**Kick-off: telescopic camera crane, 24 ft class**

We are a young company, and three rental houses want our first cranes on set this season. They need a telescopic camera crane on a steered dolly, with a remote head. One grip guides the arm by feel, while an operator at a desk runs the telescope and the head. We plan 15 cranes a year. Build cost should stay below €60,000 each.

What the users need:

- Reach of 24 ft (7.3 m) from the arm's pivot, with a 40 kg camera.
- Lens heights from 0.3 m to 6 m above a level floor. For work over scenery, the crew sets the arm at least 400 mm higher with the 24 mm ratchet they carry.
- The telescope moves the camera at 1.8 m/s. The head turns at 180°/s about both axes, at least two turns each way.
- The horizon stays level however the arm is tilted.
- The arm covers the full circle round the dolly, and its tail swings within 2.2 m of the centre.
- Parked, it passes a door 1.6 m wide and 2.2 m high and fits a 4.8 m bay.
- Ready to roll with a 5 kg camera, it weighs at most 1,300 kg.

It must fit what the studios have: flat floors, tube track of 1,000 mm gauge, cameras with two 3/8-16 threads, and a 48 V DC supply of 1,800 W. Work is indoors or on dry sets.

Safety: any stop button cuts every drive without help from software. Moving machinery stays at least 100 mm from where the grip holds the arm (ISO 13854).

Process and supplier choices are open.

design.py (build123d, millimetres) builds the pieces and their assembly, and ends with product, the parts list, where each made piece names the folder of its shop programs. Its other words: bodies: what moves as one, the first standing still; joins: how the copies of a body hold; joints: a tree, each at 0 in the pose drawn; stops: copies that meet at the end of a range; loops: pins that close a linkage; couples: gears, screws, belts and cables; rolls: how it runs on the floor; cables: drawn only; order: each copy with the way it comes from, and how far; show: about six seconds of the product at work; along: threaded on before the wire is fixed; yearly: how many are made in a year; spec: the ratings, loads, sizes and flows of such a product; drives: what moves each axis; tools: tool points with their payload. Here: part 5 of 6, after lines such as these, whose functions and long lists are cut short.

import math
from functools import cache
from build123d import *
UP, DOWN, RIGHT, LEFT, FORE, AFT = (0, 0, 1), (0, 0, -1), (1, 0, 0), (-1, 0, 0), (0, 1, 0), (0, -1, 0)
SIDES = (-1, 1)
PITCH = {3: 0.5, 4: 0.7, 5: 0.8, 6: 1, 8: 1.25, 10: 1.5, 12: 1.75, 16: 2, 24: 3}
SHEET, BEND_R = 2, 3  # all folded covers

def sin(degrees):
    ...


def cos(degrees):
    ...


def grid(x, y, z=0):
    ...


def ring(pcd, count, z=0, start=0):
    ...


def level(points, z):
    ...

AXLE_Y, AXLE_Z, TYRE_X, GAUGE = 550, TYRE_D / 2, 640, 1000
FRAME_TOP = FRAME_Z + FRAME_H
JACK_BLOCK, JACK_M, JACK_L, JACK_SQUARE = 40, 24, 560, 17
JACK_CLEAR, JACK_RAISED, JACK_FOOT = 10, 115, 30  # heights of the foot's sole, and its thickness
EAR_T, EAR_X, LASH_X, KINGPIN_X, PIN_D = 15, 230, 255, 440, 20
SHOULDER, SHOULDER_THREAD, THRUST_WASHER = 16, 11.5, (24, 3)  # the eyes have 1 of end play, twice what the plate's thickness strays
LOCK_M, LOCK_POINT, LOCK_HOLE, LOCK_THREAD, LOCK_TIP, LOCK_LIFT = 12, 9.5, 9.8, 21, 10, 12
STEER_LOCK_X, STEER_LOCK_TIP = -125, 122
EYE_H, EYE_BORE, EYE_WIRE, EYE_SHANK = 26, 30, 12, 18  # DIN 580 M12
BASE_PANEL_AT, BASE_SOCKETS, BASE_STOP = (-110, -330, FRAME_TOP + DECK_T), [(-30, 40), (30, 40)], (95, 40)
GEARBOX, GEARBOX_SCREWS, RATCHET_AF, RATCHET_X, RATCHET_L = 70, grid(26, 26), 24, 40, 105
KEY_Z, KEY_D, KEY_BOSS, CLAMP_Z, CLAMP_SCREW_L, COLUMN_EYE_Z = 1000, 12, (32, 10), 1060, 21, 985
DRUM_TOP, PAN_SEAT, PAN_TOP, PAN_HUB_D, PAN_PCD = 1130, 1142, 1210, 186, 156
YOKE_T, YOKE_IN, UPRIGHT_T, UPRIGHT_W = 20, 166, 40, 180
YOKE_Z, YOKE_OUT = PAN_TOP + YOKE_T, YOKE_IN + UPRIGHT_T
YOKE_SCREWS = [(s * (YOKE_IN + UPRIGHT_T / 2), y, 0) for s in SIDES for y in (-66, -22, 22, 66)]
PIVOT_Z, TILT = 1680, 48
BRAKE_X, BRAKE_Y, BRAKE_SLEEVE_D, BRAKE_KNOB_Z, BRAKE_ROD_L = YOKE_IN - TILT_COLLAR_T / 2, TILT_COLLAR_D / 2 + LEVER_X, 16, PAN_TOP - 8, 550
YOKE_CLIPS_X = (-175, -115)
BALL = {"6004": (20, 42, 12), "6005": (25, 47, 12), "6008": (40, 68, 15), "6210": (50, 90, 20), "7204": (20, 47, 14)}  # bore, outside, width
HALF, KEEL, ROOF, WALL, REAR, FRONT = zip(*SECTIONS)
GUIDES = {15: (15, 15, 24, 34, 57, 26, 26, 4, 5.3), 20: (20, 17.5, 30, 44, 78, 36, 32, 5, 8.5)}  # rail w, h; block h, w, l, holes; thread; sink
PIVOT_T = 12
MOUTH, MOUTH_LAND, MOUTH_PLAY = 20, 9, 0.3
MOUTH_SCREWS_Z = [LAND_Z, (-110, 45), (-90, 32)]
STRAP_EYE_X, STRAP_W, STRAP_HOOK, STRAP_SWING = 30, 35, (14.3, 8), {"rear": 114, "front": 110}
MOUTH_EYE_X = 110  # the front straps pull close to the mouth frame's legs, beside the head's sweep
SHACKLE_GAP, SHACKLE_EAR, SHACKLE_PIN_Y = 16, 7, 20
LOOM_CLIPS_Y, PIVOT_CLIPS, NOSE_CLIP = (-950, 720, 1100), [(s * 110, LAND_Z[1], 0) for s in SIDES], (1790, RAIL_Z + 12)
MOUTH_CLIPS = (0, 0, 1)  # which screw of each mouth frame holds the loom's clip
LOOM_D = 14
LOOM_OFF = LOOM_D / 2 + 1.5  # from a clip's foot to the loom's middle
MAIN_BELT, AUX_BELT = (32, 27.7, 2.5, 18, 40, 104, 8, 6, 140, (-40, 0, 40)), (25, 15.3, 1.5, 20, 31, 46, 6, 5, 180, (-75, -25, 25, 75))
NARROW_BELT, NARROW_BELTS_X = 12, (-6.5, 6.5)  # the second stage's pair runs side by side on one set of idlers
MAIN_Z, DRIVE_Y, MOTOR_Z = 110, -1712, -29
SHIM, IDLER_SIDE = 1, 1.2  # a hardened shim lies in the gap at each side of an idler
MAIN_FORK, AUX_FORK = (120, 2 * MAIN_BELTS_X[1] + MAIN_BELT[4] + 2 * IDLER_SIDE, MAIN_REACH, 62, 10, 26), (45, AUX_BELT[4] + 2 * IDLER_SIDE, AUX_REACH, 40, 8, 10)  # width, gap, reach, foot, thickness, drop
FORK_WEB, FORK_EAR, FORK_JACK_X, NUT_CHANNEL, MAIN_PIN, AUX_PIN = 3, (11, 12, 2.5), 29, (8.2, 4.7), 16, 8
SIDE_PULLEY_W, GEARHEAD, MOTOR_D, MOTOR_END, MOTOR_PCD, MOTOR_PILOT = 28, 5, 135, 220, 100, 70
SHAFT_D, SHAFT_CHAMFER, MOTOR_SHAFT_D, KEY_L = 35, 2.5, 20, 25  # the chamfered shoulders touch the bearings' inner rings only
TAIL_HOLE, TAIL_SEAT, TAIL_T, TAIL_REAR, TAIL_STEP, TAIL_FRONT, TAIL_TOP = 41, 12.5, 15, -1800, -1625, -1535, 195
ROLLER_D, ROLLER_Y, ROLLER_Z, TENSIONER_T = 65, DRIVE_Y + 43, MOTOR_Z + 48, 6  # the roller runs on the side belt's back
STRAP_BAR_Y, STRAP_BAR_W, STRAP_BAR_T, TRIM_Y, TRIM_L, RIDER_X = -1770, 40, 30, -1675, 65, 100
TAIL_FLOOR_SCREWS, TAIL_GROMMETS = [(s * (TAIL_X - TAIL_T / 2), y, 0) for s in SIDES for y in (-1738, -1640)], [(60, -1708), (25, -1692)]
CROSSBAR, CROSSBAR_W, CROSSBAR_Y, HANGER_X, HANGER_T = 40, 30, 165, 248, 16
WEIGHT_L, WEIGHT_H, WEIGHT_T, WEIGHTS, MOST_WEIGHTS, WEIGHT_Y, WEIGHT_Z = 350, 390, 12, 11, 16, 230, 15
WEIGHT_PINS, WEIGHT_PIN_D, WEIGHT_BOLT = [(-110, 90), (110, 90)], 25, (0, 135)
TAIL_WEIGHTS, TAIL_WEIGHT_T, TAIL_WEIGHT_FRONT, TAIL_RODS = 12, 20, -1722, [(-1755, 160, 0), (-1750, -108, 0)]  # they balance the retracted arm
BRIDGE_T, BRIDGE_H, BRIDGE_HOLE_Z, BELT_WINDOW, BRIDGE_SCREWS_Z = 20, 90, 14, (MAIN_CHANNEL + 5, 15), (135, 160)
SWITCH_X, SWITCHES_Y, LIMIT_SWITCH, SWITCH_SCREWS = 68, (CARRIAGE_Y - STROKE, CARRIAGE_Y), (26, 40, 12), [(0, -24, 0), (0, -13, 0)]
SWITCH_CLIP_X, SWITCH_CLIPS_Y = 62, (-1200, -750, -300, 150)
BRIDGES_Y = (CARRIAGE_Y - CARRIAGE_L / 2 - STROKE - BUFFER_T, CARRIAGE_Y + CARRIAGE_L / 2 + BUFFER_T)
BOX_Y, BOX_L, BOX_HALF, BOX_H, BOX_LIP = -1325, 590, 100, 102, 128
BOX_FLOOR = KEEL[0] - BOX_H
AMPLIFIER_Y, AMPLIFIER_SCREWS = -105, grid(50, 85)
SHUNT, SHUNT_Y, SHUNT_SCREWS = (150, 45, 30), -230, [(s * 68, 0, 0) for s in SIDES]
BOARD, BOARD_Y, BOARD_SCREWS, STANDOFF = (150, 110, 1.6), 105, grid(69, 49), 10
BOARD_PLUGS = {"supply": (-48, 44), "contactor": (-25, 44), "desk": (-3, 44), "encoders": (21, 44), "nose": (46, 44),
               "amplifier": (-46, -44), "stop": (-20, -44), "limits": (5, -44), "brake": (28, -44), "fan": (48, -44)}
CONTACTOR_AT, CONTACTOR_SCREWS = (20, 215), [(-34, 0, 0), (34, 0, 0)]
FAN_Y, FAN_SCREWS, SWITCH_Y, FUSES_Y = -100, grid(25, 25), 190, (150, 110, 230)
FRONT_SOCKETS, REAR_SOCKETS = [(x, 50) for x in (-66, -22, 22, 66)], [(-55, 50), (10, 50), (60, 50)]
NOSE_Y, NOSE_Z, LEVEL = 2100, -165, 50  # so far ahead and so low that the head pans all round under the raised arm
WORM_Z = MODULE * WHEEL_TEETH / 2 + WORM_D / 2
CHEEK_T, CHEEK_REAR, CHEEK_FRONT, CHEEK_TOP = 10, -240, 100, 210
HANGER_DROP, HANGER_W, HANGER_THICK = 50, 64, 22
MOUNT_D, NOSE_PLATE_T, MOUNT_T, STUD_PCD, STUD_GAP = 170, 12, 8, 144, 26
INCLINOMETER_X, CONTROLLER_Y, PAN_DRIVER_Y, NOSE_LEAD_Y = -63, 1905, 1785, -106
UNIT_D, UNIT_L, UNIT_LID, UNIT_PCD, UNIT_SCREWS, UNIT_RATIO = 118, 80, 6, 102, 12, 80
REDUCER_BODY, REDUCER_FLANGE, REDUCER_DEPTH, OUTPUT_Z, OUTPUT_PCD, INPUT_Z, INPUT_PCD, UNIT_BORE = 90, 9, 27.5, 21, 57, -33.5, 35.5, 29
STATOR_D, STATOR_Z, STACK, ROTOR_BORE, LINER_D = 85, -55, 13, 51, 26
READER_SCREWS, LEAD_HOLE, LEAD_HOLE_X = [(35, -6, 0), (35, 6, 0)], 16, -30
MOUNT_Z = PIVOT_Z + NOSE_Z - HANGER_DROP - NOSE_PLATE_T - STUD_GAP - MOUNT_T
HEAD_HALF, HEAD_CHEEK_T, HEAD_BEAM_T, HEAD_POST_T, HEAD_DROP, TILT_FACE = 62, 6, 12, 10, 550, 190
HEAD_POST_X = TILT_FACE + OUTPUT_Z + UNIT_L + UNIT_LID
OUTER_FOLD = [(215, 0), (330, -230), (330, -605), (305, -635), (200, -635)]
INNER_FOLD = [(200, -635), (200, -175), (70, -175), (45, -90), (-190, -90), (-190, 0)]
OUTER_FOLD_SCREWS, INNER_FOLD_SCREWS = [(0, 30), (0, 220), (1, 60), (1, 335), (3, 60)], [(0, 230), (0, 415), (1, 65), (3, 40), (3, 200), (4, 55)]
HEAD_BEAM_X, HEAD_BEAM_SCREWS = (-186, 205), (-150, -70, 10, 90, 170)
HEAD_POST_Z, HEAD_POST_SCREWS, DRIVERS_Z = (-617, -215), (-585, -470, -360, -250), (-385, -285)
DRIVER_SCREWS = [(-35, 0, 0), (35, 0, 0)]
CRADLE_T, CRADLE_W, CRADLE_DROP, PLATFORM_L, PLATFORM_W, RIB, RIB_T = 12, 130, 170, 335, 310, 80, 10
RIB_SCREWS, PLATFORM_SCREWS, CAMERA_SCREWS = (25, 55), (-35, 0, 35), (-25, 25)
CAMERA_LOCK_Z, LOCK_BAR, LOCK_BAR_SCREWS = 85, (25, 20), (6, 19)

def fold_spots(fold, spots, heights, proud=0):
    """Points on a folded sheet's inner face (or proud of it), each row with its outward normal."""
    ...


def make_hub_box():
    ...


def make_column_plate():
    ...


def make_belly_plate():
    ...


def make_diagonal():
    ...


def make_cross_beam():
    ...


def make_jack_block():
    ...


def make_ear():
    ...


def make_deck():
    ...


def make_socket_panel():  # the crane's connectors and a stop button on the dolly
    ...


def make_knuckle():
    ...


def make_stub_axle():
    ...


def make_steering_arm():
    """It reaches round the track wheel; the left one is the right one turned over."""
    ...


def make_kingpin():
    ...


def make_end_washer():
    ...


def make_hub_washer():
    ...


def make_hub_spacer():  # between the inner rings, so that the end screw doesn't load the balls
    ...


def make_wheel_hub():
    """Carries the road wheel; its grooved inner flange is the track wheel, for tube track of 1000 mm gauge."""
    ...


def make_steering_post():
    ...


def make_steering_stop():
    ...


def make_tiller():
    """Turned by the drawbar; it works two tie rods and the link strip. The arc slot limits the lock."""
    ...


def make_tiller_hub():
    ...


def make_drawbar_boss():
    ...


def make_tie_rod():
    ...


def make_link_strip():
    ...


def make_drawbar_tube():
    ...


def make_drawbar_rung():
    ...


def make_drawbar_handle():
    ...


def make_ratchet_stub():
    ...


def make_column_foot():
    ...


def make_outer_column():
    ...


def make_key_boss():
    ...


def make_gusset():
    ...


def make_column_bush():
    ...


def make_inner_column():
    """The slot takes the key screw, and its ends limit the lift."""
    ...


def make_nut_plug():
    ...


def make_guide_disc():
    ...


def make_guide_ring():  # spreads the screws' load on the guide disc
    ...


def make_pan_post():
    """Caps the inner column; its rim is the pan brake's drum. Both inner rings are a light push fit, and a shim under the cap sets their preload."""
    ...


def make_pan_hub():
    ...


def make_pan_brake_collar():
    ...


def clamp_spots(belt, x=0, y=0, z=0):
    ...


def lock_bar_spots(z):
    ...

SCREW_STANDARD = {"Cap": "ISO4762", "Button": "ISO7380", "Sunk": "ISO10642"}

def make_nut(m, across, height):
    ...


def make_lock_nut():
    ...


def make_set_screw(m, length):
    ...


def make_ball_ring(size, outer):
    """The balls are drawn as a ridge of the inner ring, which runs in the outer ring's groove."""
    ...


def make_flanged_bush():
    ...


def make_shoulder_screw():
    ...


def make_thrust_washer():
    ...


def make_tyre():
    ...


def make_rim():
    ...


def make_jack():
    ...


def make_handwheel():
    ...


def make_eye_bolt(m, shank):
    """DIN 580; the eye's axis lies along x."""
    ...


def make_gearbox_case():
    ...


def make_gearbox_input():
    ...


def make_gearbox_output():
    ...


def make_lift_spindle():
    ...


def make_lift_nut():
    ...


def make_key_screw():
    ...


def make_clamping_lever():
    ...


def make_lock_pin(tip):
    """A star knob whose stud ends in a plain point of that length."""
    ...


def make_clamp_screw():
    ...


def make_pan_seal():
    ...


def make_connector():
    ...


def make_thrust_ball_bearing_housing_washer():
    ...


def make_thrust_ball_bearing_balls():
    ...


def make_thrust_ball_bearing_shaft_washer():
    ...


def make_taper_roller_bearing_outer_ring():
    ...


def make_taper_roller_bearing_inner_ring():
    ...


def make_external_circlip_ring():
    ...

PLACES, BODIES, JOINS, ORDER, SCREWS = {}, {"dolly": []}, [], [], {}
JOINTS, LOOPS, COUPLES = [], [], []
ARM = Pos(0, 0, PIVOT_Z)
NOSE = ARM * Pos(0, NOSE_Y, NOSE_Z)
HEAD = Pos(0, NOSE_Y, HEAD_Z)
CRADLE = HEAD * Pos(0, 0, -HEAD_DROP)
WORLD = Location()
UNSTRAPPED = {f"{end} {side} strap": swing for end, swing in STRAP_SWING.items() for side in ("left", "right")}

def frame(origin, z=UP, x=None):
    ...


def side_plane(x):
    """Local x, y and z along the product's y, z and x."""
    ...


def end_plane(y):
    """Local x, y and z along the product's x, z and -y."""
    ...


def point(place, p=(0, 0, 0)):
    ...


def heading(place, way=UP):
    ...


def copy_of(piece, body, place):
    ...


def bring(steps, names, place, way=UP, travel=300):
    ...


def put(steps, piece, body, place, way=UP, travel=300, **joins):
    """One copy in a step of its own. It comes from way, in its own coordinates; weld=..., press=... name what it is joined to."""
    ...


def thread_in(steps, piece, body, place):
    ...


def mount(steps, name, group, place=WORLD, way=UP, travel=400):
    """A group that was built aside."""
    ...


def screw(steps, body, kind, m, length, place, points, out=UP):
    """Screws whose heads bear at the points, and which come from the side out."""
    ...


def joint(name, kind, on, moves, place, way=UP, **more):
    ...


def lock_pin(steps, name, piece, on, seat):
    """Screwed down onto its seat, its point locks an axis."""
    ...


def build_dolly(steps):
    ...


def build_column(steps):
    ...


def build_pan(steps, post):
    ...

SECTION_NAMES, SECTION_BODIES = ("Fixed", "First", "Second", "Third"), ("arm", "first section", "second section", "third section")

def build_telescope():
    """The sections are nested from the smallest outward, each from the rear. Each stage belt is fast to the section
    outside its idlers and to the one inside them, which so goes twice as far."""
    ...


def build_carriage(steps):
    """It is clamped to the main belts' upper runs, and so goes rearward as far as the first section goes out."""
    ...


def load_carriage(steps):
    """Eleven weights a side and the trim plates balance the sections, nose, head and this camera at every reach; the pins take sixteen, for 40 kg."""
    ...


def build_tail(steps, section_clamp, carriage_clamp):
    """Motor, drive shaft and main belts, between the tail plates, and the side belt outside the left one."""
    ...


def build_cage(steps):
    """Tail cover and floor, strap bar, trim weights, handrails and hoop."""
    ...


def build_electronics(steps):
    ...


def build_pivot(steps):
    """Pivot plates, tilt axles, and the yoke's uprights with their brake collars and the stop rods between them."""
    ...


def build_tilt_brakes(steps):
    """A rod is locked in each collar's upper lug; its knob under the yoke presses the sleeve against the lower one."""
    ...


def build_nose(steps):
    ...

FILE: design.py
def motor_unit(name, at, fixed, moving, limits):
    """The steps that build one of the head's two motor units, with its joints."""
    steps, rotor, group = [], name + " rotor", []
    housing = put(steps, "Unit housing", fixed, at)
    motor = at * frame((0, 0, STATOR_Z + STACK), DOWN, RIGHT)
    stator = [copy_of(piece, fixed, motor) for piece in ("Stator", "Stator windings", "Stator leads")]
    bring(steps, stator, at, UP, 90)
    JOINS.append([stator[0], housing, "glue"])
    parts = [copy_of(f"Reducer {piece}", body, at) for piece, body in (("housing", fixed), ("output", moving), ("input", rotor))]
    bring(group, parts, at)
    shaft = put(group, "Rotor shaft", rotor, at, DOWN, 20)
    screw(group, rotor, "Cap", 3, 20, at, ring(INPUT_PCD, 6, -50), DOWN)
    put(group, "Rotor", rotor, motor, UP, 40, glue=shaft)
    put(group, "Encoder ring", rotor, at * Pos(0, 0, -68), DOWN, 20, glue=shaft)
    mount(steps, name + " reducer", group, at, UP, 80)
    screw(steps, fixed, "Cap", 4, 20, at, ring(UNIT_PCD, UNIT_SCREWS, REDUCER_FLANGE))
    group, back = [], at * Pos(0, 0, -UNIT_L - UNIT_LID)
    lid = put(group, "Unit lid", fixed, back)
    put(group, "Cable liner", fixed, back, travel=20, glue=lid)
    put(group, "Cable bush", fixed, back * Pos(LEAD_HOLE_X, 0), travel=20, press=lid)
    put(group, "Encoder reader", fixed, back * Pos(0, 0, UNIT_LID + 3), travel=20)
    screw(group, fixed, "Sunk", 3, 16, back, READER_SCREWS, DOWN)
    mount(steps, name + " lid", group, at, DOWN, 130)
    joint(name, "hinge", fixed, moving, at * Pos(0, 0, OUTPUT_Z), range=limits)
    joint(rotor, "hinge", fixed, rotor, at)
    COUPLES.append({"follows": rotor, "drive": name, "ratio": -UNIT_RATIO, "between": [parts[2], parts[1]], "unit": True})
    return steps


def build_head(steps):
    turns = [-900, 900]  # 2.5 turns each way: one cable passes each hollow axis, and its coil winds or unwinds by that much
    pan_at = HEAD * frame((0, 0, OUTPUT_Z), DOWN, RIGHT)
    tilt_at = CRADLE * frame((TILT_FACE + OUTPUT_Z, 0, 0), LEFT, DOWN)
    group, plate = motor_unit("head pan", pan_at, "level", "head", turns), Pos(0, NOSE_Y, MOUNT_Z)
    put(group, "Head mount", "level", plate, travel=20)
    screw(group, "level", "Sunk", 5, 25, plate, ring(UNIT_PCD, 6, MOUNT_T, 30))
    beam = HEAD * Pos(0, 0, -HEAD_BEAM_T)
    put(group, "Head beam", "head", beam, DOWN, 30)
    screw(group, "head", "Cap", 4, 18, beam, ring(OUTPUT_PCD, UNIT_SCREWS), DOWN)
    cheeks = [HEAD * end_plane(HEAD_HALF + HEAD_CHEEK_T if s > 0 else -HEAD_HALF) for s in SIDES]
    lower, post = motor_unit("head tilt", tilt_at, "head", "cradle", turns), HEAD * side_plane(HEAD_POST_X)
    put(lower, "Head post", "head", post, travel=20)
    screw(lower, "head", "Sunk", 5, 30, post, [(y, z - HEAD_DROP, HEAD_POST_T) for y, z, _ in ring(UNIT_PCD, 6)])
    for piece, z in zip(("Head driver", "Camera converter"), DRIVERS_Z):
        driver = post * frame((0, z, 0), DOWN, RIGHT)
        put(lower, piece, "head", driver, travel=30)
        screw(lower, "head", "Button", 4, 10, driver, level(DRIVER_SCREWS, 3))
    for s, at in zip(SIDES, cheeks):
        out, face = (0, 0, -s), HEAD_CHEEK_T * (s < 0)
        put(group, "Head cheek", "head", at, out, 20)
        screw(group, "head", "Button", 4, 16, at, [(x, -HEAD_BEAM_T / 2, face) for x in HEAD_BEAM_SCREWS], out)
        if s < 0:
            mount(group, "tilt unit", lower, WORLD, FORE, 140)
            put(group, "Lock bar", "head", HEAD * end_plane(0) * Pos(INNER_FOLD[0][0], CAMERA_LOCK_Z - HEAD_DROP), DOWN, 140)
        screw(group, "head", "Button", 4, 16, at, [(HEAD_POST_X + HEAD_POST_T / 2, z, face) for z in HEAD_POST_SCREWS] + lock_bar_spots(face), out)
    middle, edges = HEAD * end_plane(0), [s * (HEAD_HALF + HEAD_CHEEK_T / 2) for s in SIDES]
    for piece, fold, spots, way in (("Head outer cover", OUTER_FOLD, OUTER_FOLD_SCREWS, RIGHT), ("Head inner cover", INNER_FOLD, INNER_FOLD_SCREWS, LEFT)):
        put(group, piece, "head", middle, way, 160)
        for points, out in fold_spots(fold, spots, edges, SHEET):
            screw(group, "head", "Button", 3, 8, middle, points, out)
    cradle, upright = [], CRADLE * side_plane(TILT_FACE - CRADLE_T)
    platform = CRADLE * Pos(TILT_FACE - CRADLE_T, 0, -CRADLE_DROP)
    put(cradle, "Cradle plate", "cradle", upright)
    put(cradle, "Camera platform", "cradle", platform, LEFT, 30)
    screw(cradle, "cradle", "Button", 5, 25, upright, [(y, CRADLE_T / 2 - CRADLE_DROP, CRADLE_T) for y in PLATFORM_SCREWS])
    for s in SIDES:
        y = s * (CRADLE_W / 2 - RIB_T)
        put(cradle, "Cradle rib", "cradle", platform * frame((0, y - RIB_T / 2, CRADLE_T), FORE, LEFT), (1, 1, 0), 30)
        screw(cradle, "cradle", "Button", 5, 20, upright, [(y, CRADLE_T - CRADLE_DROP + z, CRADLE_T) for z in RIB_SCREWS])
        screw(cradle, "cradle", "Sunk", 5, 20, platform, [(-x, y, 0) for x in RIB_SCREWS], DOWN)
    mount(group, "cradle", cradle, WORLD, LEFT, 40)
    screw(group, "cradle", "Cap", 4, 18, upright, ring(OUTPUT_PCD, UNIT_SCREWS), DOWN)
    lock_pin(group, "camera lock", "Lock pin", "cradle", upright * frame((0, CAMERA_LOCK_Z, 0), DOWN))
    studs = ring(STUD_PCD, 3)
    bring(steps, [copy_of("Levelling stud", "level", plate * Pos(x, y, MOUNT_T + STUD_GAP + NOSE_PLATE_T)) for x, y, _ in studs], WORLD, DOWN, 20)
    bring(steps, [copy_of("Nut M10", "level", plate * Pos(x, y, MOUNT_T)) for x, y, _ in studs], WORLD, DOWN, 40)
    mount(steps, "head", group, WORLD, DOWN, 60)
    for x, y, _ in studs:
        steps.append({"put": [copy_of("Nut M10", "level", plate * frame((x, y, 0), DOWN))], "path": [[0, 0, -20], [5 * x, 5 * y, 0]]})
    camera = CRADLE * Pos(0, 0, CRADLE_T - CRADLE_DROP)
    put(steps, "Camera", "cradle", camera, travel=60)
    bring(steps, [copy_of("Camera screw", "cradle", camera * frame((0, y, -CRADLE_T), DOWN)) for y in CAMERA_SCREWS], WORLD, DOWN, 25)


LOW_EYE_Z = FRAME_TOP + EAR_T + EYE_H
STRAP_ENDS = {"Rear": (-AXLE_Y, STRAP_EYE_X, STRAP_BAR_Y, PIVOT_Z + KEEL[0] - STRAP_BAR_T - EYE_H), "Front": (AXLE_Y, MOUTH_EYE_X, FRONT[0] - MOUTH / 2, PIVOT_Z + KEEL[0] - MOUTH - EYE_H)}


def strap_line(end, s):
    """The dolly's eye, the strap's place from that eye's wire to the arm's eye, and its length."""
    y0, x, y1, z = STRAP_ENDS[end]
    low, high = Vector(s * LASH_X, y0, LOW_EYE_Z), Vector(s * x, y1, z)
    radial = Vector(high.X - low.X, 0, high.Z - low.Z).normalized()
    start, inward = low + radial * (EYE_BORE + EYE_WIRE) / 2, radial.cross(Vector(0, s, 0))
    return low, frame(start, inward.cross(high - start), inward), (high - start).length


def park(steps):
    """The straps hold the parked arm. Before the crane is used they are slackened, unhooked from it and dropped to the side."""
    for end in STRAP_ENDS:
        for s, side in zip(SIDES, ("left", "right")):
            (eye, at, _), body = strap_line(end, s), f"{end.lower()} {side} strap"
            shackle = at if heading(at)[2] > 0 else at * Rot(0, 180, 0)
            steps.append({"put": [copy_of("Shackle", body, shackle)], "path": [heading(at, (0, -SHACKLE_PIN_Y - 12, 0)), [0, -math.copysign(60, eye.Y), 0]]})
            screw(steps, body, "Cap", 6, 30, shackle, [(0, SHACKLE_PIN_Y, SHACKLE_GAP / 2 + SHACKLE_EAR)])
            thread_in(steps, f"{end} strap", body, at)
            joint(body, "hinge", "dolly", body, Pos(eye), (0, s, 0), range=[0, UNSTRAPPED[body]], slack=True, holds_by="hand")


def build_crane():
    build_dolly(ORDER)
    build_pan(ORDER, build_column(ORDER))
    arm, section_clamp = build_telescope()
    build_tail(arm, section_clamp, build_carriage(arm))
    build_pivot(arm)
    mount(ORDER, "arm", arm, travel=100)
    screw(ORDER, "yoke", "Cap", 10, 40, Pos(0, 0, PAN_TOP), YOKE_SCREWS, DOWN)
    build_tilt_brakes(ORDER)
    build_electronics(ORDER)
    load_carriage(ORDER)
    build_cage(ORDER)
    build_nose(ORDER)
    build_head(ORDER)
    park(ORDER)


build_crane()

# ======== Materials, finishes and the bought parts' data
STEEL, S355, ALU, ALU_SHEET = "mild steel S235", "structural steel S355", "aluminium 6061-T6", "aluminium 5052-H32"
PAINT, ANODISED, BLACKENED = "#1d1f27 paint", "black anodised", "blackened steel"
MADE = {
    (STEEL, PAINT): "Hub box, Column plate, Belly plate, Diagonal, Cross beam, Jack block, Ear, Deck, Socket panel, Steering arm, Tiller, Tiller hub, Drawbar boss, Tie rod, "
                    "Link strip, Drawbar tube, Drawbar rung, Drawbar handle, Column foot, Outer column, Key boss, Gusset, Hoop, Hoop bar, Hoop lug, Hoop spacer, Handrail, Rail flange, Left hanger, "
                    "Right hanger, Weight pin, Weight, Small weight, Fine weight, Tail weight, Trim weight, Rider weight, Sliding weight, Rail spacer, Brake sleeve",
    (S355, PAINT): "Knuckle, Stub axle, Steering post, Steering stop",
    (S355, "zinc steel"): "Inner column, Nut plug, Guide ring, Pan post, Pan cap, End washer, Hub washer, Hub spacer, Tensioner plate, Switch flag, Lock block",
    ("stainless steel 304", "steel"): "Block shim",
    ("steel C45", BLACKENED): "Kingpin, Ratchet stub, Tilt axle, Stop rod, Nose axle, Axle spacer, Eccentric bush, Worm",
    ("alloy steel 42CrMo4", BLACKENED): "Drive shaft",  # bar as sold, quenched and tempered
    (ALU, ANODISED): "Wheel hub, Pan hub, Pan brake collar, Tilt brake collar, Yoke base, Pan lid, Encoder plate, Magnet holder, Yoke upright, "
                     "Fixed mouth frame, First mouth frame, Second mouth frame, Pivot plate, Main belt pad, Stage belt pad, Main idler fork, Stage idler fork, "
                     "Stage tension fork, Tension block, Section stop, Buffer bridge, Stop cheek, Left tail plate, Right tail plate, Strap bar, Carriage plate, Crossbar, Nose cheek, Worm plate, Nose hanger, Wheel pilot, "
                     "Nose plate, Head mount, Unit housing, Unit lid, Rotor shaft, Cable liner, Head cheek, Head beam, Head post, Lock bar, Cradle plate, Camera platform, Cradle rib",
    (ALU, PAINT): "Fixed section, First section, Second section, Third section",
    (ALU_SHEET, PAINT): "Tail cover, Tail floor, Box tray, Box front, Box rear, Nose cover, Worm guard, Head outer cover, Head inner cover",
    ("acetal (POM)", "black plastic"): "Column bush, Guide disc",
    ("PA12", "black plastic"): "Belt cover",
    ("phosphor bronze", "bronze"): "Worm wheel",
    ("FR4", "green"): "Main board"}


def tapped(m, points, depth, way=DOWN, male=False, pitch=None):
    return [{"male": male, "d": m, "pitch": pitch or PITCH[m], "from": list(Vector(p)), "to": list(Vector(p) + Vector(way) * depth)} for p in points]


def stud(m, start, end, pitch=None):
    return tapped(m, [(0, 0, start)], start - end, DOWN, True, pitch)


def bought(name, material="steel", finish="zinc steel", grams=None, threads=None, **more):
    return {"bought": name, "material": material, "finish": finish, **({"grams": grams} if grams else {}), **({"threads": threads} if threads else {}), **more}


def panel(name, finish, grams):
    return bought(name, "PBT-GF30 V0", finish, grams, stud(22, 0, -14, 1.5))


WHEEL, BEVEL, LIFT_SCREW = "pneumatic wheel 16x6.50-8, 10-ply, foam filled, 4 holes, 750 kg at walking pace", "bevel gearbox 1 to 1, 60 N m", "lead screw Tr30x6 with bronze flange nut, ends machined"
MOTOR, GEAR_MOTOR = "DC servo motor 48 V 900 W, 3.5 N m, with tachogenerator, encoder, brake and 5 to 1 planetary gearbox", "DC gear motor 48 V 250 W, 12 to 1 planetary gearbox, 9 N m, with encoder"
REDUCER, TORQUE_MOTOR = "strain wave reducer, hollow unit 25, 80 to 1, 63 N m, bore 29", "frameless torque motor 85 x 13, bore 51, 1.4 N m, Hall sensors"
THRUST, ROLLER, TAPER_NAME = "thrust ball bearing 51204, 20 x 40 x 14", f"plain belt tension roller {ROLLER_D} x 24 on sealed ball bearings, stud M10", "taper roller bearing 30214, 70 x 125 x 26.25"
BOUGHT = {
    "Tyre": bought(WHEEL, "rubber", "#2a2b33 rubber", 9000), "Rim": bought(WHEEL, "steel", "grey paint", 3000),
    "Flanged bush": bought("flanged bronze bush 20 x 23 x 11.5", "bronze", "bronze"),
    "Shoulder screw": bought("shoulder screw 12 x 16, M10, thread cut to 11.5", finish=BLACKENED, threads=stud(10, -SHOULDER, -SHOULDER - SHOULDER_THREAD)),
    "Thrust washer": bought("sintered bronze thrust washer 12 x 24 x 3", "bronze", "bronze"),
    "Jack": bought("levelling jack M24 x 560 with swivel foot 100 and square drive 17", finish=BLACKENED, threads=stud(JACK_M, JACK_L - 25, JACK_FOOT) + tapped(8, [(0, 0, JACK_L - 0.2)], 19)),
    "Handwheel": bought("dished handwheel 240, square bore 17", "aluminium", PAINT),
    "Eye bolt M12": bought("eye bolt DIN580 M12, shank cut to 18", finish=BLACKENED, threads=stud(12, 0, -EYE_SHANK)),
    "Eye bolt M8": bought("eye bolt DIN580 M8", finish=BLACKENED, threads=stud(8, 0, -13)),
    "Lock nut M10": {"bought": "ISO7040 M10"}, "Nut M10": {"bought": "ISO4032 M10"}, "Nut M5": {"bought": "ISO4032 M5"},
    "Set screw M6x6": {"bought": "ISO4026 M6x6"}, "Set screw M5x6": {"bought": "ISO4026 M5x6"}, "Set screw M5x20": {"bought": "ISO4026 M5x20"}, "Magnet": {"bought": "MAGNET 6x3"},
    "Levelling stud": {"bought": "ROD M10x60"}, "Tail rod": {"bought": "ROD M10x269"}, "Brake rod": {"bought": f"ROD M10x{BRAKE_ROD_L}"},
    **{f"Idler pin {d}x{length}": bought(f"hardened and ground dowel pin {d} m6 x {length}", "bearing steel 100Cr6", "steel") for d, length in ((AUX_PIN, AUX_FORK[0]), (MAIN_PIN, MAIN_FORK[0]))},
    **{f"Shim {d}": bought(f"hardened shim ring DIN 988 {d} x {d + 6} x {SHIM}", "spring steel", "steel") for d in (AUX_PIN, MAIN_PIN)},
    "Bevel gearbox": bought(BEVEL, "aluminium", "aluminium", 1100, tapped(6, level(GEARBOX_SCREWS, GEARBOX / 2), 14)),
    "Gearbox input": bought(BEVEL, finish="steel"), "Gearbox output": bought(BEVEL, finish="steel"),
    "Lift spindle": bought(LIFT_SCREW, finish="steel"), "Lift nut": bought(LIFT_SCREW, "bronze", "bronze"),
    **{f"Thrust bearing {part}": bought(THRUST, "bearing steel 100Cr6", "steel", grams) for part, grams in (("seat", 30.7), ("balls", 20.8), ("race", 31.5))},
    "Circlip": bought("shaft circlip DIN 471 20 x 1.2, groove 19 x 1.3", "spring steel", BLACKENED, 1.308),
    "Key screw": bought("dog point set screw ISO4028 M16 x 35, point 12", finish=BLACKENED, threads=stud(16, 0, -27)),
    "Bearing 30214 inner": bought(TAPER_NAME, "bearing steel 100Cr6", "steel", 838), "Bearing 30214 outer": bought(TAPER_NAME, "bearing steel 100Cr6", "steel", 412),
    **{f"Bearing {size} {ring_name}": {"bought": f"BEARING {size}"} if size in ("6004", "6005") else bought(f"sealed ball bearing {size}-2RS", "bearing steel", "steel")
       for size in BALL if size != "7204" for ring_name in ("inner", "outer")},
    **{f"Bearing 7204 {ring_name}": bought("sealed angular contact ball bearing 7204 B-2RS, 40 degrees, 20 x 47 x 14", "bearing steel", "steel") for ring_name in ("inner", "outer")},
    "Pan shim": bought("shim ring DIN 988 55 x 68 x 0.5", "spring steel", "steel"),
    "Clamp screw": bought("socket head pressure screw M12 x 18 with brass pad", finish=BLACKENED, threads=stud(12, 0, 3 - CLAMP_SCREW_L)),
    **{piece: bought(f"star knob 40, stud M12 x {LOCK_THREAD} with plain point {LOCK_POINT} x {tip}", "steel", "black plastic", grams, stud(LOCK_M, 0, -LOCK_THREAD))
       for piece, tip, grams in (("Lock pin", LOCK_TIP, 55), ("Long lock pin", STEER_LOCK_TIP, 115))},
    "Brake lining": bought("woven brake lining 18 x 3, friction 0.35, off the roll", "phenolic resin fabric", "brown", 35),
    "Brake knob": bought("star knob 80, M10 through, steel insert", "PA6-GF30", "black plastic", 160, tapped(10, [(0, 0, 0)], 50, UP)),
    "Pan seal": bought("shaft seal 85 x 125 x 8", "rubber NBR", "black rubber"), "Stop sleeve": bought("polyurethane rubber spring 24 x 44 x 80, 90 Shore A", "rubber", "black rubber"),
    "Clamping lever": bought("clamping lever M10 x 40, 78 long", "zinc", "black paint", 130, stud(10, 0, -40)),
    "Axis encoder": bought("on-axis magnetic encoder, 14 bit, 5 V", "aluminium", "black paint", 30),
    "Section rail": bought("profile rail 15, 3130 long", "bearing steel", "steel", 4400), "Carriage rail": bought("profile rail 20, 2140 long", "bearing steel", "steel", 4730),
    **{f"Ball block {size}": bought(f"ball block for profile rail {size}, {rating} kN", "bearing steel", "steel", grams, tapped(g[7], grid(g[5] / 2, g[6] / 2, g[2]), 7))
       for (size, g), rating, grams in zip(GUIDES.items(), (11.4, 17.8), (150, 300))},
    "Main belt": bought("timing belt AT10, 32 wide, steel cord, open, 6.7 m", "rubber", "dark grey rubber", 1300, flexible=True),
    "Stage belt": bought("timing belt AT5, 25 wide, steel cord, open, 6.6 m", "rubber", "dark grey rubber", 560, flexible=True),
    "Narrow stage belt": bought(f"timing belt AT5, {NARROW_BELT} wide, steel cord, open, 6.6 m", "rubber", "dark grey rubber", 270, flexible=True),
    "Side belt": bought("high-power timing belt HTD 8M, 20 wide, endless, 576 long, 1400 N", "rubber", "black rubber", 65, flexible=True),
    "Main pulley": bought(f"timing pulley AT10, 18 teeth, for 32 of belt, bore {SHAFT_D}, keyway", "aluminium", "aluminium", threads=tapped(6, [(0, SHAFT_D / 2, 0)], 10, FORE)),
    "Side pulley": bought("timing pulley HTD 8M, 48 teeth, bore 25, keyway", "aluminium", "aluminium", threads=tapped(6, [(0, 12.5, 0)], 45, FORE)),
    "Motor pulley": bought("timing pulley HTD 8M, 20 teeth, bore 20, keyway", threads=tapped(6, [(0, 10, 0)], 12, FORE)),
    "Main idler": bought("toothed idler pulley AT10, 18 teeth, for 32 of belt, on two sealed needle bearings, bore 16", "aluminium", "aluminium"),
    "Stage idler": bought("toothed idler pulley AT5, 20 teeth, on two sealed needle bearings, bore 8", "aluminium", "aluminium"),
    "Main belt plate": bought("belt clamping plate AT10 75, 14 teeth", "aluminium", "aluminium"), "Stage belt plate": bought("belt clamping plate AT5 25, 36 teeth", "aluminium", "aluminium"),
    "Main belt nut plate": bought("belt clamping plate AT10 75, 14 teeth, tapped", threads=tapped(6, clamp_spots(MAIN_BELT), MAIN_BELT[6], UP)),
    "Stage belt nut plate": bought("belt clamping plate AT5 25, 36 teeth, tapped", threads=tapped(5, clamp_spots(AUX_BELT), AUX_BELT[6], UP)),
    "Key": bought("parallel key DIN6885 A 8 x 7 x 25", finish="steel"), "Main key": bought("parallel key DIN6885 A 10 x 8 x 25", finish="steel"),
    "Telescope motor": bought(MOTOR, "steel", "black paint", 17000, tapped(8, ring(MOTOR_PCD, 4), 18, UP)), "Motor shaft": bought(MOTOR, finish="steel"),
    "Roller stud": bought(ROLLER, finish="steel", threads=stud(10, 0, 0.3 - TENSIONER_T)), "Roller": bought(ROLLER, finish="steel"),
    "Buffer": bought("cellular polyurethane foam buffer 63 x 60, 200 J, stud M10", "rubber", "black rubber", 130, stud(10, 0, -18)),
    "Limit switch": bought("flat inductive proximity switch 26 x 40 x 12, range 4, NPN, normally closed, 10 to 30 V", "PBT-GF30", "black plastic", 30),
    "Weight bolt": bought("knurled-head bolt M16 x 250", finish=BLACKENED, threads=stud(16, 0, -250)),
    "Weight nut": bought("star knob 63, M16 through, steel insert", "PA6-GF30", "black plastic", 120, tapped(16, [(0, 0, 0)], 39, UP)),
    "Star knob M8": bought("star knob 32, M8 x 20", "PA6-GF30", "black plastic", 25, stud(8, 0, -20)),
    "Slider knob": bought("star knob 40, M8 x 30", "PA6-GF30", "black plastic", 35, stud(8, 0, -30)),
    "Star knob M6": bought("star knob 25, M6 x 12", "PA6-GF30", "black plastic", 12, stud(6, 0, -12)),
    "Cable clip": bought(f"P clip {LOOM_D}, rubber lined", finish="black rubber"), "Small cable clip": bought("P clip 4", "PA6", "black plastic"),
    "Supply clip": bought("P clip 16, rubber lined", finish="black rubber"), "Desk clip": bought("P clip 10, rubber lined", finish="black rubber"),
    "Cable bush": bought("cable bush 16 x 13 x 9", "rubber EPDM", "black rubber"), "Bridge bush": bought("cable bush 16 x 13 x 20", "rubber EPDM", "black rubber"),
    "Grommet": bought("grommet, bore 12, for a 16 hole in 2 sheet", "rubber EPDM", "black rubber"),
    "Servo amplifier": bought("DC servo amplifier 20 to 80 V, 30 A, 60 A peak, differential 10 V command", "aluminium", "blue paint", 900, tapped(4, AMPLIFIER_SCREWS, 6, UP)),
    "Shunt regulator": bought("shunt regulator for a 48 V bus, 30 A peak, with its 100 W braking resistor and thermal cut-out", "aluminium", "aluminium", 300, tapped(4, SHUNT_SCREWS, 6, UP)),
    "Contactor": bought("DC contactor 80 A, coil 12 V 6 W", "PBT-GF30 V0", "black plastic", 350, tapped(4, CONTACTOR_SCREWS, 8, UP)),
    "Fan": bought("fan 60 x 25, 12 V 2 W", "PBT-GF30", "black plastic", 60, tapped(4, FAN_SCREWS, 25, UP)),
    "Standoff": bought("hexagon standoff M3 x 10", "brass", "brass", threads=tapped(3, [(0, 0, 0)], STANDOFF, UP)),
    "Panel nut": bought("panel nut M22 x 1.5", "brass", "nickel", threads=tapped(22, [(0, 0, 0)], 4, UP, pitch=1.5)),
    **{piece: panel(f"keyed circular connector, coding {coding}, 22 mm panel socket with its plug, 60 A", "nickel", 70)
       for piece, coding in zip(("Connector", "Supply connector", "Loom connector", "Encoder connector", "Limit connector", "Motor connector"), "NABCDE")},
    "Power inlet": panel("DC power inlet 48 V 60 A, keyed 22 mm panel socket with its plug", "nickel", 70),
    "Power switch": panel("lit latching push switch 22 mm, 48 V", "red plastic", 30), "Fuse holder": panel("panel fuse holder 22 mm with 50 A slow fuse", "black plastic", 40),
    "Loom fuse holder": panel("panel fuse holder 22 mm with 15 A slow fuse", "black plastic", 40), "Control fuse holder": panel("panel fuse holder 22 mm with 3 A fuse", "black plastic", 40),
    "Emergency stop": panel("emergency stop 22 mm, head 40, 2 NC", "red plastic", 60),
    "Levelling motor": bought(GEAR_MOTOR, "steel", "black paint", 2100), "Levelling motor shaft": bought(GEAR_MOTOR, finish="steel"),
    "Levelling controller": bought("sealed DC servo controller 48 V 10 A, RS-485", "aluminium", "black paint", 250),
    "Inclinometer": bought("inclinometer, 0.05 degrees, 5 V", "aluminium", "black paint", 40),
    "Reducer housing": bought(REDUCER, "alloy steel", "grey steel", 1428),
    "Reducer output": bought(REDUCER, "bearing steel", "steel", 420, tapped(4, ring(OUTPUT_PCD, UNIT_SCREWS, OUTPUT_Z), 7)),
    "Reducer input": bought(REDUCER, "alloy steel", "steel", 200, tapped(3, ring(INPUT_PCD, 6, INPUT_Z), 4.5, UP)),
    "Stator": bought(TORQUE_MOTOR, "laminated silicon steel", "steel", 164.2), "Stator windings": bought(TORQUE_MOTOR, "copper, potted", "copper", 168),
    "Stator leads": bought(TORQUE_MOTOR, "copper wire in ptfe, glass-epoxy board", "green", 3.52), "Rotor": bought(TORQUE_MOTOR, "steel ring with neodymium magnets", "nickel", 120.4),
    "Encoder ring": bought("absolute magnetic encoder ring 60 x 51", "steel", "black", 30),
    "Encoder reader": bought("absolute multi-turn encoder reading head, 5 V, counts turns without power", "aluminium", "black paint", 10, tapped(3, READER_SCREWS, 8, UP)),
    "Head driver": bought("brushless servo drive 48 V 15 A, 30 A peak, RS-485", "aluminium", "blue paint", 120),
    "Camera converter": bought("DC converter 48 V to 14.4 V, 100 W", "aluminium", "aluminium", 150),
    "Camera": bought("box camera with servo zoom lens", "aluminium", "#26282e paint", 5000, tapped(9.5, [(0, y, 0) for y in CAMERA_SCREWS], 12, UP, pitch=1.5875)),
    "Camera screw": bought("camera screw 3/8-16 x 21", threads=stud(9.5, 0, -21, 1.5875)),
    "Shackle": bought("D shackle 6 mm, M6 pin", threads=tapped(6, [(0, SHACKLE_PIN_Y, -SHACKLE_GAP / 2)], SHACKLE_EAR)),
    **{f"{end} strap": bought(f"{end.lower()} ratchet strap 35 mm with sewn loop and open hook", "polyester fabric", "#3a3550 fabric", 900) for end in STRAP_ENDS},
    **{piece: {"bought": f"{SCREW_STANDARD[kind]} M{m}x{length}"} for piece, (kind, m, length) in SCREWS.items()}}

PIECES = {name: {"folder": name.lower().replace(" ", "_"), "material": material, "finish": finish} for (material, finish), names in MADE.items() for name in names.split(", ")} | BOUGHT
for hanger_name in ("Left hanger", "Right hanger"):
    PIECES[hanger_name]["threads"] = tapped(16, [(WEIGHT_Y + WEIGHT_BOLT[0], WEIGHT_Z + WEIGHT_BOLT[1], 0)], HANGER_T, UP)
PIECES["Left tail plate"]["threads"] = tapped(10, TAIL_RODS, TAIL_T, UP)

# ======== Electrics. The control desk and the 48 V supply, with its own 50 A breaker, are units of their own: their cables end at the dolly's two sockets.
# Rail    source                                            loads
# 48 V    dolly socket, 50 A slow fuse, contactor (80 A)    37 A in all, in 10 mm2: servo amplifier 22 A at the rated pull, the loom, and, from ahead of the contactor, the main board
# 48 V    contactor, 15 A slow fuse, loom (2.5 mm2)         levelling controller 6 A, two head drivers 3 A each (9 A for a second), camera converter 2 A
# 48 V    3 A fuse, power switch, board fuse 2 A            main board; telescope brake 0.4 A through the brake relay and its transistor
# 14.4 V  camera converter, 7 A                             camera and lens motors
# 12 V    main board's converter, 3 A                       stop loop 0.55 A, fan 0.2 A, two limit switches, the command's op-amp
# 5 V     main board's regulator, 0.5 A                     controller, two RS-485 ports, converter for the amplifier's command, pan and tilt encoders
# Part                                  driver or input          cable
# telescope motor, tacho, encoder       servo amplifier          motor cable, 4 mm2 (35 A at the peak); the command is 10 V either way, between two wires
# shunt regulator                       amplifier's 48 V bus     two wires, 4 mm2; above 56 V it burns what the slowing telescope feeds back
# telescope brake                       main board               motor cable
# levelling motor and encoder           levelling controller     levelling lead, 1.5 mm2
# inclinometer                          levelling controller     inclinometer lead
# head pan motor and encoder            driver on the arm        their leads, 1.5 mm2
# head tilt motor and encoder           driver in the head       their leads, 1.5 mm2; head cable through the pan axis
# both drivers, levelling controller    main board               RS-485 in the loom
# camera, focus and zoom                desk, through the loom   head cable, then camera cable through the tilt axis
# arm pan and tilt encoders             main board               encoder leads
# limit switches, fan                   main board               their leads; each switch cuts the command toward its end to a creep, without the controller
# stop buttons on box, dolly and desk   one loop in series       it feeds the contactor's coil and the brake relay's: any button cuts every drive and drops the brake, without the controller
def lead(d, *runs, finish="black rubber", clipped=False):
    """A cable through the points of each run: (body, place, point, point, ...). If it is clipped, its stretches along y are held straight."""
    spots = [(body, Vector(point(place, p))) for body, place, *points in runs for p in points]
    ways = [(b - a).normalized() for (_, a), (_, b) in zip(spots, spots[1:])]
    ways = [Vector(FORE) if clipped and Vector(FORE) in (a, b) else (a + b).normalized() for a, b in zip(ways[:1] + ways, ways + ways[-1:])]
    return {"d": d, "finish": finish, "through": [[body, list(p), list(way)] for (body, p), way in zip(spots, ways)]}


def box_wire(start, end, *between, d=2.5, finish="grey rubber"):
    """Inside the electronics box, over the tops of its units."""
    return lead(d, ("arm", BOX, *start, *between, *end[::-1]), finish=finish)


def festoon(k, x, drop):
    """The loom passes the clip on one mouth frame and hangs, behind the head's sweep, in a loop that is long enough for the next section's stroke."""
    heights = [MOUTH_SCREWS_Z[i][MOUTH_CLIPS[i]] - 20 for i in range(3)] + [NOSE_CLIP[1] + 20]
    clip_x, y, z = -HALF[k] - MOUTH_PLAY - MOUTH - LOOM_OFF, FRONT[k], heights[k]
    down = [(clip_x, y - MOUTH, z), (clip_x, y, z), (x, y + 40, z - 60), (x, y + 40, 150 - drop), (x, y - 10, -drop)]
    up = [(x + 20, y - 80, -drop), (x + 25, y - 110, 150 - drop), (x + 25, y + 10, -280), *[(x + 25, y + 14, heights[k + 1] - below) for below in (80, 40)]]
    return (SECTION_BODIES[k], ARM, *down), (SECTION_BODIES[k + 1], ARM, *up)


def coil(place, d, pitch, turns):
    """The points of a cable's coiled length, about the z of its place."""
    return [point(place, (d / 2 * cos(60 * k), d / 2 * sin(60 * k), pitch * k / 6)) for k in range(6 * turns + 1)]


def switch_lead(k, x, *along):
    """Through the tail's floor, up between the fixed section's end and the motor, through the rear bridge's bush, and along the roof."""
    bush, end = ROOF[0] + BRIDGE_HOLE_Z - 3, SWITCHES_Y[k] + 9 - LIMIT_SWITCH[1]
    hole_x, hole_y = TAIL_GROMMETS[1]
    rise = [(hole_x - 5 + x, hole_y + 4, -198), *[(hole_x + x, hole_y, KEEL[0] + z) for z in (-10, 8)], (45 + x, -1675, -130), (85 + x, -1645, -112), (90 + x, -1637, -80), (90 + x, -1637, 80), (75 + x, -1645, 115), (SWITCH_X + x, -1640, bush)]
    through = [(SWITCH_X + x, y, bush) for y in (BRIDGES_Y[0] - BRIDGE_T, BRIDGES_Y[0] + 5)]
    return lead(4, ("arm", BOX, *LIMITS_OUT), ("arm", ARM, *rise, *through, *along, (SWITCH_X, end - 20, 125), (SWITCH_X, end, 126)))


BOX, BOX_MID, BOX_END = ARM * Pos(0, BOX_Y, BOX_FLOOR), 50, BOX_L / 2 - 5
PLUG = {name: [(x, BOARD_Y + y, STANDOFF + BOARD[2] + z) for z in (7, 35)] for name, (x, y) in BOARD_PLUGS.items()}
LOOM_IN, SUPPLY_IN, DESK_IN, ENCODERS_IN = ([(x, BOX_END - k, z) for k in (30, 42)] for x, z in FRONT_SOCKETS)
STOP_IN, LIMITS_IN, MOTOR_IN = ([(x, k - BOX_END, z) for k in (30, 45)] for x, z in REAR_SOCKETS)
LOOM_OUT, SUPPLY_OUT, DESK_OUT, ENCODERS_OUT = ([(x, BOX_END + k, z) for k in (42, 80)] for x, z in FRONT_SOCKETS)
_, LIMITS_OUT, MOTOR_OUT = ([(x, -k - BOX_END, z) for k in (42, 52)] for x, z in REAR_SOCKETS)
FUSE, LOOM_FUSE, CONTROL_FUSE, SWITCH = ([(k - BOX_HALF, y, BOX_H / 2) for k in (30, 45)] for y in (*FUSES_Y, SWITCH_Y))
CONTACTOR_IN, CONTACTOR_COIL, CONTACTOR_OUT = ([(CONTACTOR_AT[0] + x, CONTACTOR_AT[1], z) for z in (62, 78)] for x in (-18, 0, 18))
AMPLIFIER = {name: [(x, AMPLIFIER_Y + y, z) for z in (42, 62)] for name, x, y in (("plus", 20, 80), ("minus", 0, 80), ("command", -30, 80), ("motor", 25, -75))}
SHUNT_PLUS, SHUNT_MINUS = ([(x, SHUNT_Y, SHUNT[2] + z) for z in (0, 25)] for x in (-15, -35))
BASE_OUT = [[(BASE_PANEL_AT[0] + x, BASE_PANEL_AT[1] + k, BASE_PANEL_AT[2] + z) for k in (42, 80)] for x, z in BASE_SOCKETS]
STOP_OUT = [(BASE_PANEL_AT[0] + BASE_STOP[0] + x, BASE_PANEL_AT[1] + y, BASE_PANEL_AT[2] + BASE_STOP[1]) for x, y in ((0, 27), (0, 50), (-30, 68), (-57, 58))]
YOKE_CLIP = [[(x - 20, -UPRIGHT_W / 2 - 6.5 - d / 2, PAN_TOP + z) for z in (-10, 30)] for x, d in zip(YOKE_CLIPS_X, (16, 10))]
PAN_DRIVER = ARM * Pos(0, PAN_DRIVER_Y, ROOF[3] + 14)
CONTROLLER, MOUNT = ARM * Pos(0, CONTROLLER_Y, ROOF[3] + 14), Pos(0, NOSE_Y, MOUNT_Z + MOUNT_T)
DRIVER_X, BEHIND_POST = HEAD_POST_X - 11, HEAD_POST_X + HEAD_POST_T + 11
LOOM_X = -HALF[0] - LOOM_OFF
RED = "red rubber"
CABLES = [
    # supply (10 mm2) and desk link, clipped to the yoke: their loops beside the frame are the slack for the lift and for half a turn of the pan each way
    lead(16, ("dolly", WORLD, *BASE_OUT[0], (-225, -170, 335), (-290, -110, 260), (-330, -70, 120), (-400, 0, 90), (-410, 60, 200), (-350, 50, 450), (-300, 0, 690)),
         ("yoke", WORLD, (-240, -60, 1000), (-198, -102, 1150), *YOKE_CLIP[0], (-185, -170, 1330)), ("arm", ARM, (-120, -420, -380), (-40, -740, -290)), ("arm", BOX, *SUPPLY_OUT[::-1])),
    lead(10, ("dolly", WORLD, *BASE_OUT[1], (-130, -190, 350), (-215, -120, 345), (-250, -60, 230), (-265, -20, 110), (-300, 40, 90), (-300, 70, 210), (-240, 10, 430), (-175, -100, 660), (-160, -125, 850)),
         ("yoke", WORLD, (-137, -104, 1140), *YOKE_CLIP[1], (-138, -130, 1340), (-135, -190, 1440)), ("arm", ARM, (-100, -300, -200), (10, -560, -260), (22, -780, -225)), ("arm", BOX, *DESK_OUT[::-1])),
    # the dolly's stop button, in series with the desk's at the desk link's plug
    lead(4, ("dolly", WORLD, *STOP_OUT, BASE_OUT[1][0])),
    # pan and tilt encoders
    lead(5, ("yoke", WORLD, (0, -20, YOKE_Z + 9), (0, -60, YOKE_Z + 9), (80, -130, 1290), (120, -150, 1400)), ("arm", ARM, (100, -230, -190), (80, -520, -240)), ("arm", BOX, *ENCODERS_OUT[::-1])),
    lead(5, ("yoke", ARM, (YOKE_OUT + 8, 0, -20), (YOKE_OUT + 8, 0, -120), (218, -30, -270), (228, -90, -390), (212, -155, -420)),
         ("arm", ARM, (175, -230, -370), (140, -300, -240), (90, -600, -215)), ("arm", BOX, *ENCODERS_OUT[::-1])),
    # motor cable and limit switches
    lead(12, ("arm", BOX, *MOTOR_OUT), ("arm", ARM, (60, DRIVE_Y + 16, -198), (*TAIL_GROMMETS[0], KEEL[0] - 8), (*TAIL_GROMMETS[0], KEEL[0] + 10), (60, DRIVE_Y, MOTOR_Z - MOTOR_D / 2))),
    switch_lead(0, 2.2, (SWITCH_X + 2, -1550, 123)),
    switch_lead(1, -2.2, *[(SWITCH_CLIP_X - 12, y, 123) for y in (-1550, -1490, -1380, *SWITCH_CLIPS_Y, 270)]),
    # the loom to the nose: 48 V, RS-485, video and lens control. It arches over the tilt brake
    lead(LOOM_D, ("arm", BOX, LOOM_OUT[0], (-70, BOX_END + 70, BOX_MID)),
         ("arm", ARM, (-130, -900, -240), (-185, -960, -250), (-180, -1040, -190), (-150, -1020, -120), (LOOM_X, -960, -115), (LOOM_X, -940, -115),
          *[(-153.5, y, z) for y, z in ((-850, -100), (-300, 60))], *[(LOOM_X - PIVOT_T, y, z) for y, z in ((-135, 115), (-85, 115), (0, 125), (85, 115), (135, 115))],
          *[(-156, y, z) for y, z in ((300, 50), (500, -60), (620, -98))],
          *[(LOOM_X, y + i * 25, -115) for y in LOOM_CLIPS_Y[1:] for i in SIDES], (-155, 1380, -150)),
         *festoon(0, -185, 1020), *festoon(1, -135, 990), *festoon(2, -105, 900),
         (SECTION_BODIES[3], ARM * Pos(-HALF[3] - LOOM_OFF, *NOSE_CLIP), (0, -10, 20), (0, 10, 20)), (SECTION_BODIES[3], CONTROLLER, (-70, -60, -37), (-88, -30, -13), (-65, -10, 0), (-33, -10, 0)), clipped=True),
    lead(6, (SECTION_BODIES[3], CONTROLLER, (0, 42.4, 6), (0, 55, 8)), (SECTION_BODIES[3], NOSE, (0, NOSE_LEAD_Y - 10, CHEEK_TOP + 20), (0, NOSE_LEAD_Y, CHEEK_TOP), (0, NOSE_LEAD_Y - 4, WORM_Z + 28))),
    lead(4, (SECTION_BODIES[3], CONTROLLER, (-33, 25, 0), (-48, 25, 0), (-70, 50, -40), (-75, 90, -170)), ("level", NOSE, (-72, -30, 10), (INCLINOMETER_X, 0, -15), (INCLINOMETER_X, 0, 12 - HANGER_DROP))),
    # the pan motor's and its encoder's leads go up through the lid to their driver on the arm
    lead(6, (SECTION_BODIES[3], CONTROLLER, (0, -42.4, 0)), (SECTION_BODIES[3], PAN_DRIVER, (0, 29.6, 0))),
    lead(4, ("level", MOUNT, (-36, 0, -18.5), (-31, 0, -12), (-30, -2, 2), (-24, -18, 13), (-8, -60, 13), (0, -110, 15)),
         (SECTION_BODIES[3], PAN_DRIVER, (48, 130, -190), (62, 70, -90), (52, 15, -5), (30, 8, 0))),
    lead(2.5, ("level", MOUNT, (34, 9, -21), (24, 24, -21), (0, 32, -21), (-19, 21, -21), (-26, 9, -21.5), (-28, 3, -15), (-28, 3, 2), (-20, -14, 18), (-3, -60, 18), (5, -110, 20)),
         (SECTION_BODIES[3], PAN_DRIVER, (53, 125, -190), (67, 62, -90), (54, 2, -5), (30, -8, 0))),
    # head cable and camera cable, made for torsion; each has a coil of 2.4 m that takes up its axis's turns
    lead(9, (SECTION_BODIES[3], CONTROLLER, (33, 10, 0), (58, 10, 0), (85, 20, -70), (72, 30, -200)), ("level", MOUNT, (30, -125, 12), (14, -75, 13), (3, -27, 13), (0, 0, -14), (0, 0, -60)),
         ("head", HEAD, (0, 0, 0), (0, 0, -25), (6, -14, -55), (22, -20, -72), *coil(frame((40, 0, -55), RIGHT, DOWN), 54, 10, 14), (205, 22, -95), (240, 12, -165), (DRIVER_X - 4, 0, -225),
          (DRIVER_X, 0, DRIVERS_Z[1] + 30))),
    lead(6, ("head", HEAD, (DRIVER_X - 11, 15, DRIVERS_Z[1]), (255, 15, -305), (250, 8, -405)),
         ("head", CRADLE, (HEAD_POST_X - 5, 8, 100), (BEHIND_POST, 8, 70), (BEHIND_POST, 6, 25), (HEAD_POST_X, 0, 0), (250, 0, 0)),
         ("cradle", CRADLE, (178, 0, 0), (162, -4, 6), *coil(frame((135, -14, 0), AFT, UP), 40, 6.5, 20), (100, -165, 10), (60, -145, -25), (45, -110, -35), (45, -85, -35))),
    lead(8, ("head", HEAD, (DRIVER_X, -10, DRIVERS_Z[1] - 30), (DRIVER_X, -10, DRIVERS_Z[0] + 30))),
    lead(4, ("head", CRADLE, (HEAD_POST_X - 10.5, 0, 36), (HEAD_POST_X - 4, 0, 31), (HEAD_POST_X + 8, -3, 32), (BEHIND_POST, -6, 50), (BEHIND_POST, -6, 80), (HEAD_POST_X + 4, -6, 100),
             (DRIVER_X, -6, 112), (DRIVER_X, -6, HEAD_DROP + DRIVERS_Z[0] - 30))),
    lead(2.5, ("head", CRADLE, (HEAD_POST_X - 13, 9, -34), (HEAD_POST_X - 13, 24, -24), (HEAD_POST_X - 13, 32, 0), (HEAD_POST_X - 13, 21, 19), (HEAD_POST_X - 13.5, 9, 26), (HEAD_POST_X - 7, 3, 28), (HEAD_POST_X + 8, 0, 28),
               (BEHIND_POST + 3, 0, 50), (BEHIND_POST + 3, 0, 85), (HEAD_POST_X + 4, 1, 106), (DRIVER_X, 1, 116), (DRIVER_X, 1, HEAD_DROP + DRIVERS_Z[0] - 30))),
    # inside the electronics box
    box_wire(SUPPLY_IN, FUSE, (-30, 205, 75), (-35, 168, 65), d=6, finish=RED), box_wire(FUSE, CONTACTOR_IN, (-30, 162, 78), (-12, 195, 92), d=6, finish=RED),
    box_wire(CONTACTOR_OUT, AMPLIFIER["plus"], (36, 190, 92), (24, 10, 85), d=6, finish=RED), box_wire(CONTACTOR_OUT, LOOM_FUSE, (25, 180, 93), (-25, 118, 70), d=4, finish=RED),
    box_wire(LOOM_FUSE, LOOM_IN, (-42, 120, 72), (-62, 170, 85), (-64, 228, 76), d=4, finish=RED), box_wire(DESK_IN, LOOM_IN, (12, 242, 74), (-22, 240, 85), (-56, 234, 70), d=3),
    box_wire(SUPPLY_IN, AMPLIFIER["minus"], (-22, 215, 75), (-5, 10, 85), d=6, finish="black rubber"), box_wire(SUPPLY_IN, LOOM_IN, (-44, 232, BOX_MID), d=4, finish="black rubber"),
    box_wire(FUSE, CONTROL_FUSE, (-38, 165, 42), (-38, 215, 42), d=6, finish=RED), box_wire(CONTROL_FUSE, SWITCH, (-46, 210, 56), finish=RED), box_wire(SWITCH, PLUG["supply"], (-45, 172, 62), finish=RED),
    box_wire(SUPPLY_IN, PLUG["supply"], (-32, 200, 66), (-45, 165, 64), finish="black rubber"), box_wire(AMPLIFIER["motor"], MOTOR_IN, (45, -210, 70), d=8, finish="black rubber"),
    box_wire(AMPLIFIER["plus"], SHUNT_PLUS, (15, -55, 86), (-12, -200, 80), d=4, finish=RED), box_wire(AMPLIFIER["minus"], SHUNT_MINUS, (-5, -55, 86), (-32, -200, 80), d=4, finish="black rubber"),
    box_wire(PLUG["contactor"], CONTACTOR_COIL, (-15, 165, 75), (10, 200, 90)), box_wire(PLUG["desk"], DESK_IN, (0, 170, 84), (10, 236, 86), (20, 243, 64)),
    box_wire(PLUG["encoders"], ENCODERS_IN, (45, 170, 66), (66, 210, 56)), box_wire(PLUG["nose"], LOOM_IN, (35, 170, 84), (-45, 215, 84)),
    box_wire(PLUG["amplifier"], AMPLIFIER["command"], (-40, 35, 72), (-32, 0, 76)), box_wire(PLUG["stop"], STOP_IN, (-25, 30, 76), (-55, -190, 68)),
    box_wire(PLUG["limits"], LIMITS_IN, (8, 30, 76), (10, -190, 70)), box_wire(PLUG["brake"], MOTOR_IN, (38, 30, 75), (58, -190, 65)),
    *[box_wire([(x + 1.25 * s, y, z) for x, y, z in PLUG["fan"]], [(BOX_HALF - 15 + 1.25 * s, FAN_Y + y, BOX_H / 2) for y in (30, 50)], (62 + 1.25 * s, 30, 62), d=1.5, finish=finish)
      for s, finish in zip(SIDES, (RED, "black rubber"))]]


def copies(piece, shape):
    return [place * shape for place in PLACES[piece]]


if __name__ == "__main__":
    assembly = Compound(children=[
        *copies("Hub box", make_hub_box()),  # Hub box
        *copies("Diagonal", make_diagonal()),  # Diagonal
        *copies("Column plate", make_column_plate()),  # Column plate
        *copies("Belly plate", make_belly_plate()),  # Belly plate
        *copies("Cross beam", make_cross_beam()),  # Cross beam
        *copies("Jack block", make_jack_block()),  # Jack block
        *copies("Ear", make_ear()),  # Ear
        *copies("Steering post", make_steering_post()),  # Steering post
        *copies("Steering stop", make_steering_stop()),  # Steering stop
        *copies("Deck", make_deck()),  # Deck
        *copies("Socket panel", make_socket_panel()),  # Socket panel
        *copies("Power inlet", make_connector()),  # Power inlet
        *copies("Panel nut", make_nut(22, 27, 4)),  # Panel nut
        *copies("Connector", make_connector()),  # Connector
        *copies("Supply connector", make_connector()),  # Supply connector
        *copies("Loom connector", make_connector()),  # Loom connector
        *copies("Encoder connector", make_connector()),  # Encoder connector
        *copies("Limit connector", make_connector()),  # Limit connector
        *copies("Motor connector", make_connector()),  # Motor connector
        *copies("Bevel gearbox", make_gearbox_case()),  # Bevel gearbox
        *copies("Gearbox input", make_gearbox_input()),  # Gearbox input
        *copies("Gearbox output", make_gearbox_output()),  # Gearbox output
        *copies("Ratchet stub", make_ratchet_stub()),  # Ratchet stub
        *copies("Set screw M6x6", make_set_screw(6, 6)),  # Set screw M6x6
        *copies("Knuckle", make_knuckle()),  # Knuckle
        *copies("Stub axle", make_stub_axle()),  # Stub axle
        *copies("Steering arm", make_steering_arm()),  # Steering arm
        *copies("Flanged bush", make_flanged_bush()),  # Flanged bush
        *copies("Kingpin", make_kingpin()),  # Kingpin
        *copies("End washer", make_end_washer()),  # End washer
        *copies("Eye bolt M12", make_eye_bolt(12, EYE_SHANK)),  # Eye bolt M12
        *copies("Wheel hub", make_wheel_hub()),  # Wheel hub
        *copies("Bearing 6008 inner", make_ball_ring("6008", False)),  # Bearing 6008 inner
        *copies("Bearing 6008 outer", make_ball_ring("6008", True)),  # Bearing 6008 outer
        *copies("Hub spacer", make_hub_spacer()),  # Hub spacer
        *copies("Hub washer", make_hub_washer()),  # Hub washer
        *copies("Tyre", make_tyre()),  # Tyre
        *copies("Rim", make_rim()),  # Rim
        *copies("Jack", make_jack()),  # Jack
        *copies("Handwheel", make_handwheel()),  # Handwheel
        *copies("Tiller", make_tiller()),  # Tiller
        *copies("Tiller hub", make_tiller_hub()),  # Tiller hub
        *copies("Drawbar boss", make_drawbar_boss()),  # Drawbar boss
        *copies("Tie rod", make_tie_rod()),  # Tie rod
        *copies("Thrust washer", make_thrust_washer()),  # Thrust washer
        *copies("Shoulder screw", make_shoulder_screw()),  # Shoulder screw
        *copies("Long lock pin", make_lock_pin(STEER_LOCK_TIP)),  # Long lock pin
        *copies("Drawbar handle", make_drawbar_handle()),  # Drawbar handle
        *copies("Drawbar tube", make_drawbar_tube()),  # Drawbar tube
        *copies("Drawbar rung", make_drawbar_rung()),  # Drawbar rung
        *copies("Lock nut M10", make_lock_nut()),  # Lock nut M10
        *copies("Link strip", make_link_strip()),  # Link strip
        *copies("Column foot", make_column_foot()),  # Column foot
        *copies("Outer column", make_outer_column()),  # Outer column
        *copies("Key boss", make_key_boss()),  # Key boss
        *copies("Gusset", make_gusset()),  # Gusset
        *copies("Thrust bearing seat", make_thrust_ball_bearing_housing_washer()),  # Thrust bearing seat
        *copies("Thrust bearing balls", make_thrust_ball_bearing_balls()),  # Thrust bearing balls
        *copies("Thrust bearing race", make_thrust_ball_bearing_shaft_washer()),  # Thrust bearing race
        *copies("Inner column", make_inner_column()),  # Inner column
        *copies("Nut plug", make_nut_plug()),  # Nut plug
        *copies("Pan post", make_pan_post()),  # Pan post
        *copies("Lift nut", make_lift_nut()),  # Lift nut
        *copies("Lift spindle", make_lift_spindle()),  # Lift spindle
        *copies("Guide disc", make_guide_disc()),  # Guide disc
        *copies("Guide ring", make_guide_ring()),  # Guide ring
        *copies("Circlip", make_external_circlip_ring()),  # Circlip
        *copies("Column bush", make_column_bush()),  # Column bush
        *copies("Key screw", make_key_screw()),  # Key screw
        *copies("Clamp screw", make_clamp_screw()),  # Clamp screw
        *copies("Eye bolt M8", make_eye_bolt(8, 13)),  # Eye bolt M8
        *copies("Pan hub", make_pan_hub()),  # Pan hub
        *copies("Bearing 30214 inner", make_taper_roller_bearing_inner_ring()),  # Bearing 30214 inner
        *copies("Bearing 30214 outer", make_taper_roller_bearing_outer_ring()),  # Bearing 30214 outer
        *copies("Pan seal", make_pan_seal()),  # Pan seal
        *copies("Pan brake collar", make_pan_brake_collar()),  # Pan brake collar
        *copies("Clamping lever", make_clamping_lever()),  # Clamping lever
